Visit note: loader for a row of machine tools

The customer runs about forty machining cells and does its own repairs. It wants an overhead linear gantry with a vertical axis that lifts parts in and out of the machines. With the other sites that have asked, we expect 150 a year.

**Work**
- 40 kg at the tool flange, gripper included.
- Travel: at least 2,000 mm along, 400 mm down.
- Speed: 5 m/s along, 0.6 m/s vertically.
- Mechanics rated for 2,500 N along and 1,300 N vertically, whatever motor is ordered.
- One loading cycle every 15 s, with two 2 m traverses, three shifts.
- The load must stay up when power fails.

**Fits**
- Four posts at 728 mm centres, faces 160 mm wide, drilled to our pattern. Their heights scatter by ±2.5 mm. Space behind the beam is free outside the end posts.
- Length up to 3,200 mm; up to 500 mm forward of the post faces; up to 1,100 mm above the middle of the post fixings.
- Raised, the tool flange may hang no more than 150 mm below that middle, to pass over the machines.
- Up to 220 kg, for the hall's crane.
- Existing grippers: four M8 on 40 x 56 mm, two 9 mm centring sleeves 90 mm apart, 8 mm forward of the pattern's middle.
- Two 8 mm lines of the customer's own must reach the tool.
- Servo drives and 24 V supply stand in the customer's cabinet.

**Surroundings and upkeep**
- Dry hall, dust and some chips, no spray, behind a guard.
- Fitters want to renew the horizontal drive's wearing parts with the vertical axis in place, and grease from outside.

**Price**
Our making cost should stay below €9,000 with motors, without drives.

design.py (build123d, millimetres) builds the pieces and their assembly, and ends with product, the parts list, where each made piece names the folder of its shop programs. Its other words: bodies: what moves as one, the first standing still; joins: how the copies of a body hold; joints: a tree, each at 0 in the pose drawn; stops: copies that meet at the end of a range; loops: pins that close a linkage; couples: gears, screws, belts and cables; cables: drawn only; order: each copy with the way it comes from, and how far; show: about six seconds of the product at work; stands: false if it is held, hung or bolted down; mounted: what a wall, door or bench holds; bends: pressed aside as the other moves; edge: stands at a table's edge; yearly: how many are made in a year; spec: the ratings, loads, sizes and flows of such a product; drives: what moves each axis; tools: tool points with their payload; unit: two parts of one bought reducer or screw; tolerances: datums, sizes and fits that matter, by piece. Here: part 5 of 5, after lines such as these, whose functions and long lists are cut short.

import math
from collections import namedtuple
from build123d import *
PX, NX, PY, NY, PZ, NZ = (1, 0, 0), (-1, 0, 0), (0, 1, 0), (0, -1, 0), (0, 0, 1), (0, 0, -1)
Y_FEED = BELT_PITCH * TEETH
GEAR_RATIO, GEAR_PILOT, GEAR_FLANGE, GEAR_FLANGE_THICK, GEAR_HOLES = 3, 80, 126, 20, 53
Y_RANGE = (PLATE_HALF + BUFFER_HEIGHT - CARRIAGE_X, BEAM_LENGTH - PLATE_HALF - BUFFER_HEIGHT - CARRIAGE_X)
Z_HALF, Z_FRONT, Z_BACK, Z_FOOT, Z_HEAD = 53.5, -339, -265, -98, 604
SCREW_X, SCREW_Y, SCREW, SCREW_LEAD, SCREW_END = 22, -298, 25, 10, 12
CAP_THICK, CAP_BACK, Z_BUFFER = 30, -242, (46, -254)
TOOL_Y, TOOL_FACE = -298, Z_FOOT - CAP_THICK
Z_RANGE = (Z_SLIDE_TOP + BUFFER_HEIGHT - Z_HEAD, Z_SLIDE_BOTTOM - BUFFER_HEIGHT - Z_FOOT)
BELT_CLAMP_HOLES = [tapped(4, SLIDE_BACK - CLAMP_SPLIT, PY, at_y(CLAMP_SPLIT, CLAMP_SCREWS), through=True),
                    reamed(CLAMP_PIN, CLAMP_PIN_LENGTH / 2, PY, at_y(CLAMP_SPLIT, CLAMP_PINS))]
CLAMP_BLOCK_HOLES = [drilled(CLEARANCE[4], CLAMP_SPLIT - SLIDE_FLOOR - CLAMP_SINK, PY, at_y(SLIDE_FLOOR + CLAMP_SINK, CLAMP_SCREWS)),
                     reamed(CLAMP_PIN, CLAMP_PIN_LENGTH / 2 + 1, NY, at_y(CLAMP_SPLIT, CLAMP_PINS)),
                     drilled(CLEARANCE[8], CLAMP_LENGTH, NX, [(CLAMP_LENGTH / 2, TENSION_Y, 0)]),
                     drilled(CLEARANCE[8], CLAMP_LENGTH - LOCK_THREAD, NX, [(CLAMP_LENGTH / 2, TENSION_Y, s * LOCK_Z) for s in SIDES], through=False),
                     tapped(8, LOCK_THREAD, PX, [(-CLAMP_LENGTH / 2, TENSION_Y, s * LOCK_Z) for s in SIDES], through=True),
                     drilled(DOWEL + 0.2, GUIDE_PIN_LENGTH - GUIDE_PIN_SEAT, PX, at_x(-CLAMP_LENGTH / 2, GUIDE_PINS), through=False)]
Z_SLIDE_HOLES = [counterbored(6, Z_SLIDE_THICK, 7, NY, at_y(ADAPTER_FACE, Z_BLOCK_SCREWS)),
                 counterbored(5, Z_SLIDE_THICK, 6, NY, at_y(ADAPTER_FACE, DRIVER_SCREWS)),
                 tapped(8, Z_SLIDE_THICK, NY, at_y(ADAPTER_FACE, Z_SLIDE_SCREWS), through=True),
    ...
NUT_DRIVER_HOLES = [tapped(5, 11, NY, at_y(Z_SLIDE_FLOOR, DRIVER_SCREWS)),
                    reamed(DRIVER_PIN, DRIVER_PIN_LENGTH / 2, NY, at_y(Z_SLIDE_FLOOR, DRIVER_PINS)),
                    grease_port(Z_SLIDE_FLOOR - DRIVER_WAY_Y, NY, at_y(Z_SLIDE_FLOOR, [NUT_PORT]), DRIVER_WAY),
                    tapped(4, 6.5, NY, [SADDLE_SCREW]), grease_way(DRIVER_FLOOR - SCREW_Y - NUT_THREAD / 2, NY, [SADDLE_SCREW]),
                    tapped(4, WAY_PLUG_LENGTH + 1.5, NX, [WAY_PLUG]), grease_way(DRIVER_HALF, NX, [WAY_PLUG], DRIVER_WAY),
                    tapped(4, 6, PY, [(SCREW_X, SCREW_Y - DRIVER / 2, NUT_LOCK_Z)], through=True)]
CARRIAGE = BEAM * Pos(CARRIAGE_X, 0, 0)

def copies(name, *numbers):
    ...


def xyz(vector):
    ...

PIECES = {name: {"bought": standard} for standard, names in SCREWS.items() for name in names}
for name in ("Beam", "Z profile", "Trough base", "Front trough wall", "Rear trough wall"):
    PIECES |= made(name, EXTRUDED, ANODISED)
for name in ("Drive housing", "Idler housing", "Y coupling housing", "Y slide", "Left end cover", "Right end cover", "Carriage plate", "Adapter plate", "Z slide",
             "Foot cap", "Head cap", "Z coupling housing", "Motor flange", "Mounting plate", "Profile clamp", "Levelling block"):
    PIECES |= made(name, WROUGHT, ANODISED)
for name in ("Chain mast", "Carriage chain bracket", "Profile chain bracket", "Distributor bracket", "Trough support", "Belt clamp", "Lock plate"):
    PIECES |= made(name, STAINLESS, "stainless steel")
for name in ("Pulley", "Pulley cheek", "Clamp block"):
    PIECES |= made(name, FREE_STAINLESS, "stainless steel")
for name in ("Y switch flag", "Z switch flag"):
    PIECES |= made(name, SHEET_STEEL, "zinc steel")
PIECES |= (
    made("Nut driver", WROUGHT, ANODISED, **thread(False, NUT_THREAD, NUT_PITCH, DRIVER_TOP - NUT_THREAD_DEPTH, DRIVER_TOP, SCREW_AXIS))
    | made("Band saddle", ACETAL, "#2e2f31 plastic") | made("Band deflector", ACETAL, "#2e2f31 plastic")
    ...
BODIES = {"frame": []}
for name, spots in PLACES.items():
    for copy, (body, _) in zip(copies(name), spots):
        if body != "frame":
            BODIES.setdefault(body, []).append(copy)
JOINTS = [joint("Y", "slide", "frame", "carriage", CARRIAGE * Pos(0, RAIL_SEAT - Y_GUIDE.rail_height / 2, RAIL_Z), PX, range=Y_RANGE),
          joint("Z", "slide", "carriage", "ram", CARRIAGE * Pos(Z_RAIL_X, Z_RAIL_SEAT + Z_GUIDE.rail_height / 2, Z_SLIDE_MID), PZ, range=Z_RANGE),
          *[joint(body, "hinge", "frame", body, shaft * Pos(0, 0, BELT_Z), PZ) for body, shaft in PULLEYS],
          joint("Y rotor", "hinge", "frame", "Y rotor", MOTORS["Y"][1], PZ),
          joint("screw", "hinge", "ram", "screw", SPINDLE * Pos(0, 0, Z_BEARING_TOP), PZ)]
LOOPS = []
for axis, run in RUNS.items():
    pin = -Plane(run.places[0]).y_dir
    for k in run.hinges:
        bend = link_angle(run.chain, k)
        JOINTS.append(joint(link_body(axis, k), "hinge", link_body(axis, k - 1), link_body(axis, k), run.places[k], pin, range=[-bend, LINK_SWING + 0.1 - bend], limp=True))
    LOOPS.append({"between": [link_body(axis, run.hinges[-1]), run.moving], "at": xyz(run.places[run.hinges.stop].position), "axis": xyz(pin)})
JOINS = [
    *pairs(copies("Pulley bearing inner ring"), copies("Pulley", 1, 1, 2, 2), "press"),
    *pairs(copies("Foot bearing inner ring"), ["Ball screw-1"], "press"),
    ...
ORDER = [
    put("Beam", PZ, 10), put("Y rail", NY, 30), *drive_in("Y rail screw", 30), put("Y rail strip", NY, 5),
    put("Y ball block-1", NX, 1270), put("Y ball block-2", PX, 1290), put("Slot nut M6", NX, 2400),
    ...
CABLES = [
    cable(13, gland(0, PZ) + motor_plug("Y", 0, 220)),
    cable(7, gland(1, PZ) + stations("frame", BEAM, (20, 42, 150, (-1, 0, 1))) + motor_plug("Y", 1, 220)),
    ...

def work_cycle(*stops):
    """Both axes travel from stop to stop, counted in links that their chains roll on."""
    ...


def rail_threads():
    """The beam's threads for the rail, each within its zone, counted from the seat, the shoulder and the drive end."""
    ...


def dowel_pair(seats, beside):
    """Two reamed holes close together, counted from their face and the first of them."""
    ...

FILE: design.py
product = {
    "name": "Linear gantry with vertical screw axis",
    "yearly": 150,
    "pieces": PIECES,
    "bodies": BODIES,
    "joins": JOINS,
    "joints": JOINTS,
    "loops": LOOPS,
    "stops": [{"joint": "Y", "at": Y_RANGE[0], "between": ["Left end cover-1", "Buffer-1"]}, {"joint": "Y", "at": Y_RANGE[1], "between": ["Right end cover-1", "Buffer-2"]},
              {"joint": "Z", "at": Z_RANGE[0], "between": ["Z slide-1", "Buffer-4"]}, {"joint": "Z", "at": Z_RANGE[1], "between": ["Z slide-1", "Buffer-3"]}],
    "bends": [["Slot band-1", copy] for copy in ("Nut driver-1", "Band saddle-1", "Saddle screw-1", *copies("Band deflector"), *copies("Deflector screw"))],
    "couples": [{"follows": "drive pulley", "drive": "Y", "ratio": 360 / Y_FEED, "between": ["Pulley-1", "Belt clamp-1"], "belt": "Toothed belt-1"},
                {"follows": "idler pulley", "drive": "drive pulley", "between": ["Pulley-2", "Pulley-1"], "belt": "Toothed belt-1"},
                {"follows": "Y rotor", "drive": "drive pulley", "ratio": GEAR_RATIO, "between": ["Gearbox sun-1", "Gearbox planet carrier-1"], "unit": True},
                {"follows": "screw", "drive": "Z", "ratio": 360 / SCREW_LEAD, "between": ["Ball screw-1", "Ball nut-1"], "unit": True}],
    # Y: 7.7 and 27 Nm through 3:1 at 95 % on a pitch radius of 36.9 mm, at 3,900 rpm.
    # Z: 5.7 Nm, and 10.4 Nm at the drive's limit of 6 A, less 2.25 Nm of idle torque, on a 10 mm lead at 90 %. Peak is what a stalled ram pushes with.
    "drives": [{"joint": "Y", "by": ["Y motor stator-1", "Y motor rotor-1"], "rated": 590, "peak": 2080, "speed": 5000, "brake": True},
               {"joint": "Z", "by": ["Z motor stator-1", "Z motor rotor-1"], "rated": 1950, "peak": 4600, "speed": 600, "brake": True}],
    "tools": [{"on": "Foot cap-1", "at": xyz((CARRIAGE * Pos(0, TOOL_Y, Z_FOOT - CAP_THICK)).position), "payload_kg": 40}],
    # The beam is drilled in one jig over its whole length; the rail is ordered with its holes within a zone of 0.6.
    "tolerances": {"Beam": rail_threads(), "Belt clamp": dowel_pair(BELT_CLAMP_HOLES[1], PX), "Clamp block": dowel_pair(CLAMP_BLOCK_HOLES[1], PX),
                   "Nut driver": dowel_pair(NUT_DRIVER_HOLES[1], NZ), "Z slide": dowel_pair(Z_SLIDE_HOLES[4], NZ)},
    "cables": CABLES,
    "order": ORDER,
    "show": work_cycle(((-8.5, 0), 0.9), ((-8.5, -6), 0.8), ((-8.5, 0), 0.8), ((8.5, 0), 1.4), ((8.5, -6), 0.8), ((8.5, 0), 0.8), ((0, 0), 0.9)),
    "stands": False,
    "mounted": copies("Mounting plate") + copies("Levelling block"),
    # It is bolted to four posts high above the floor, and the ram reaches down past its lowest screws
    "edge": [0, -1, 60],
    # The loads are the ratings of the two axes' mechanics, whatever motor is ordered; with the 3:1 gearbox the Y motor stays under its axis's rating.
    "spec": {"grams": 185000, "loads": [{"joint": "Y", "newtons": 2500}, {"joint": "Z", "newtons": 1300}]},
}
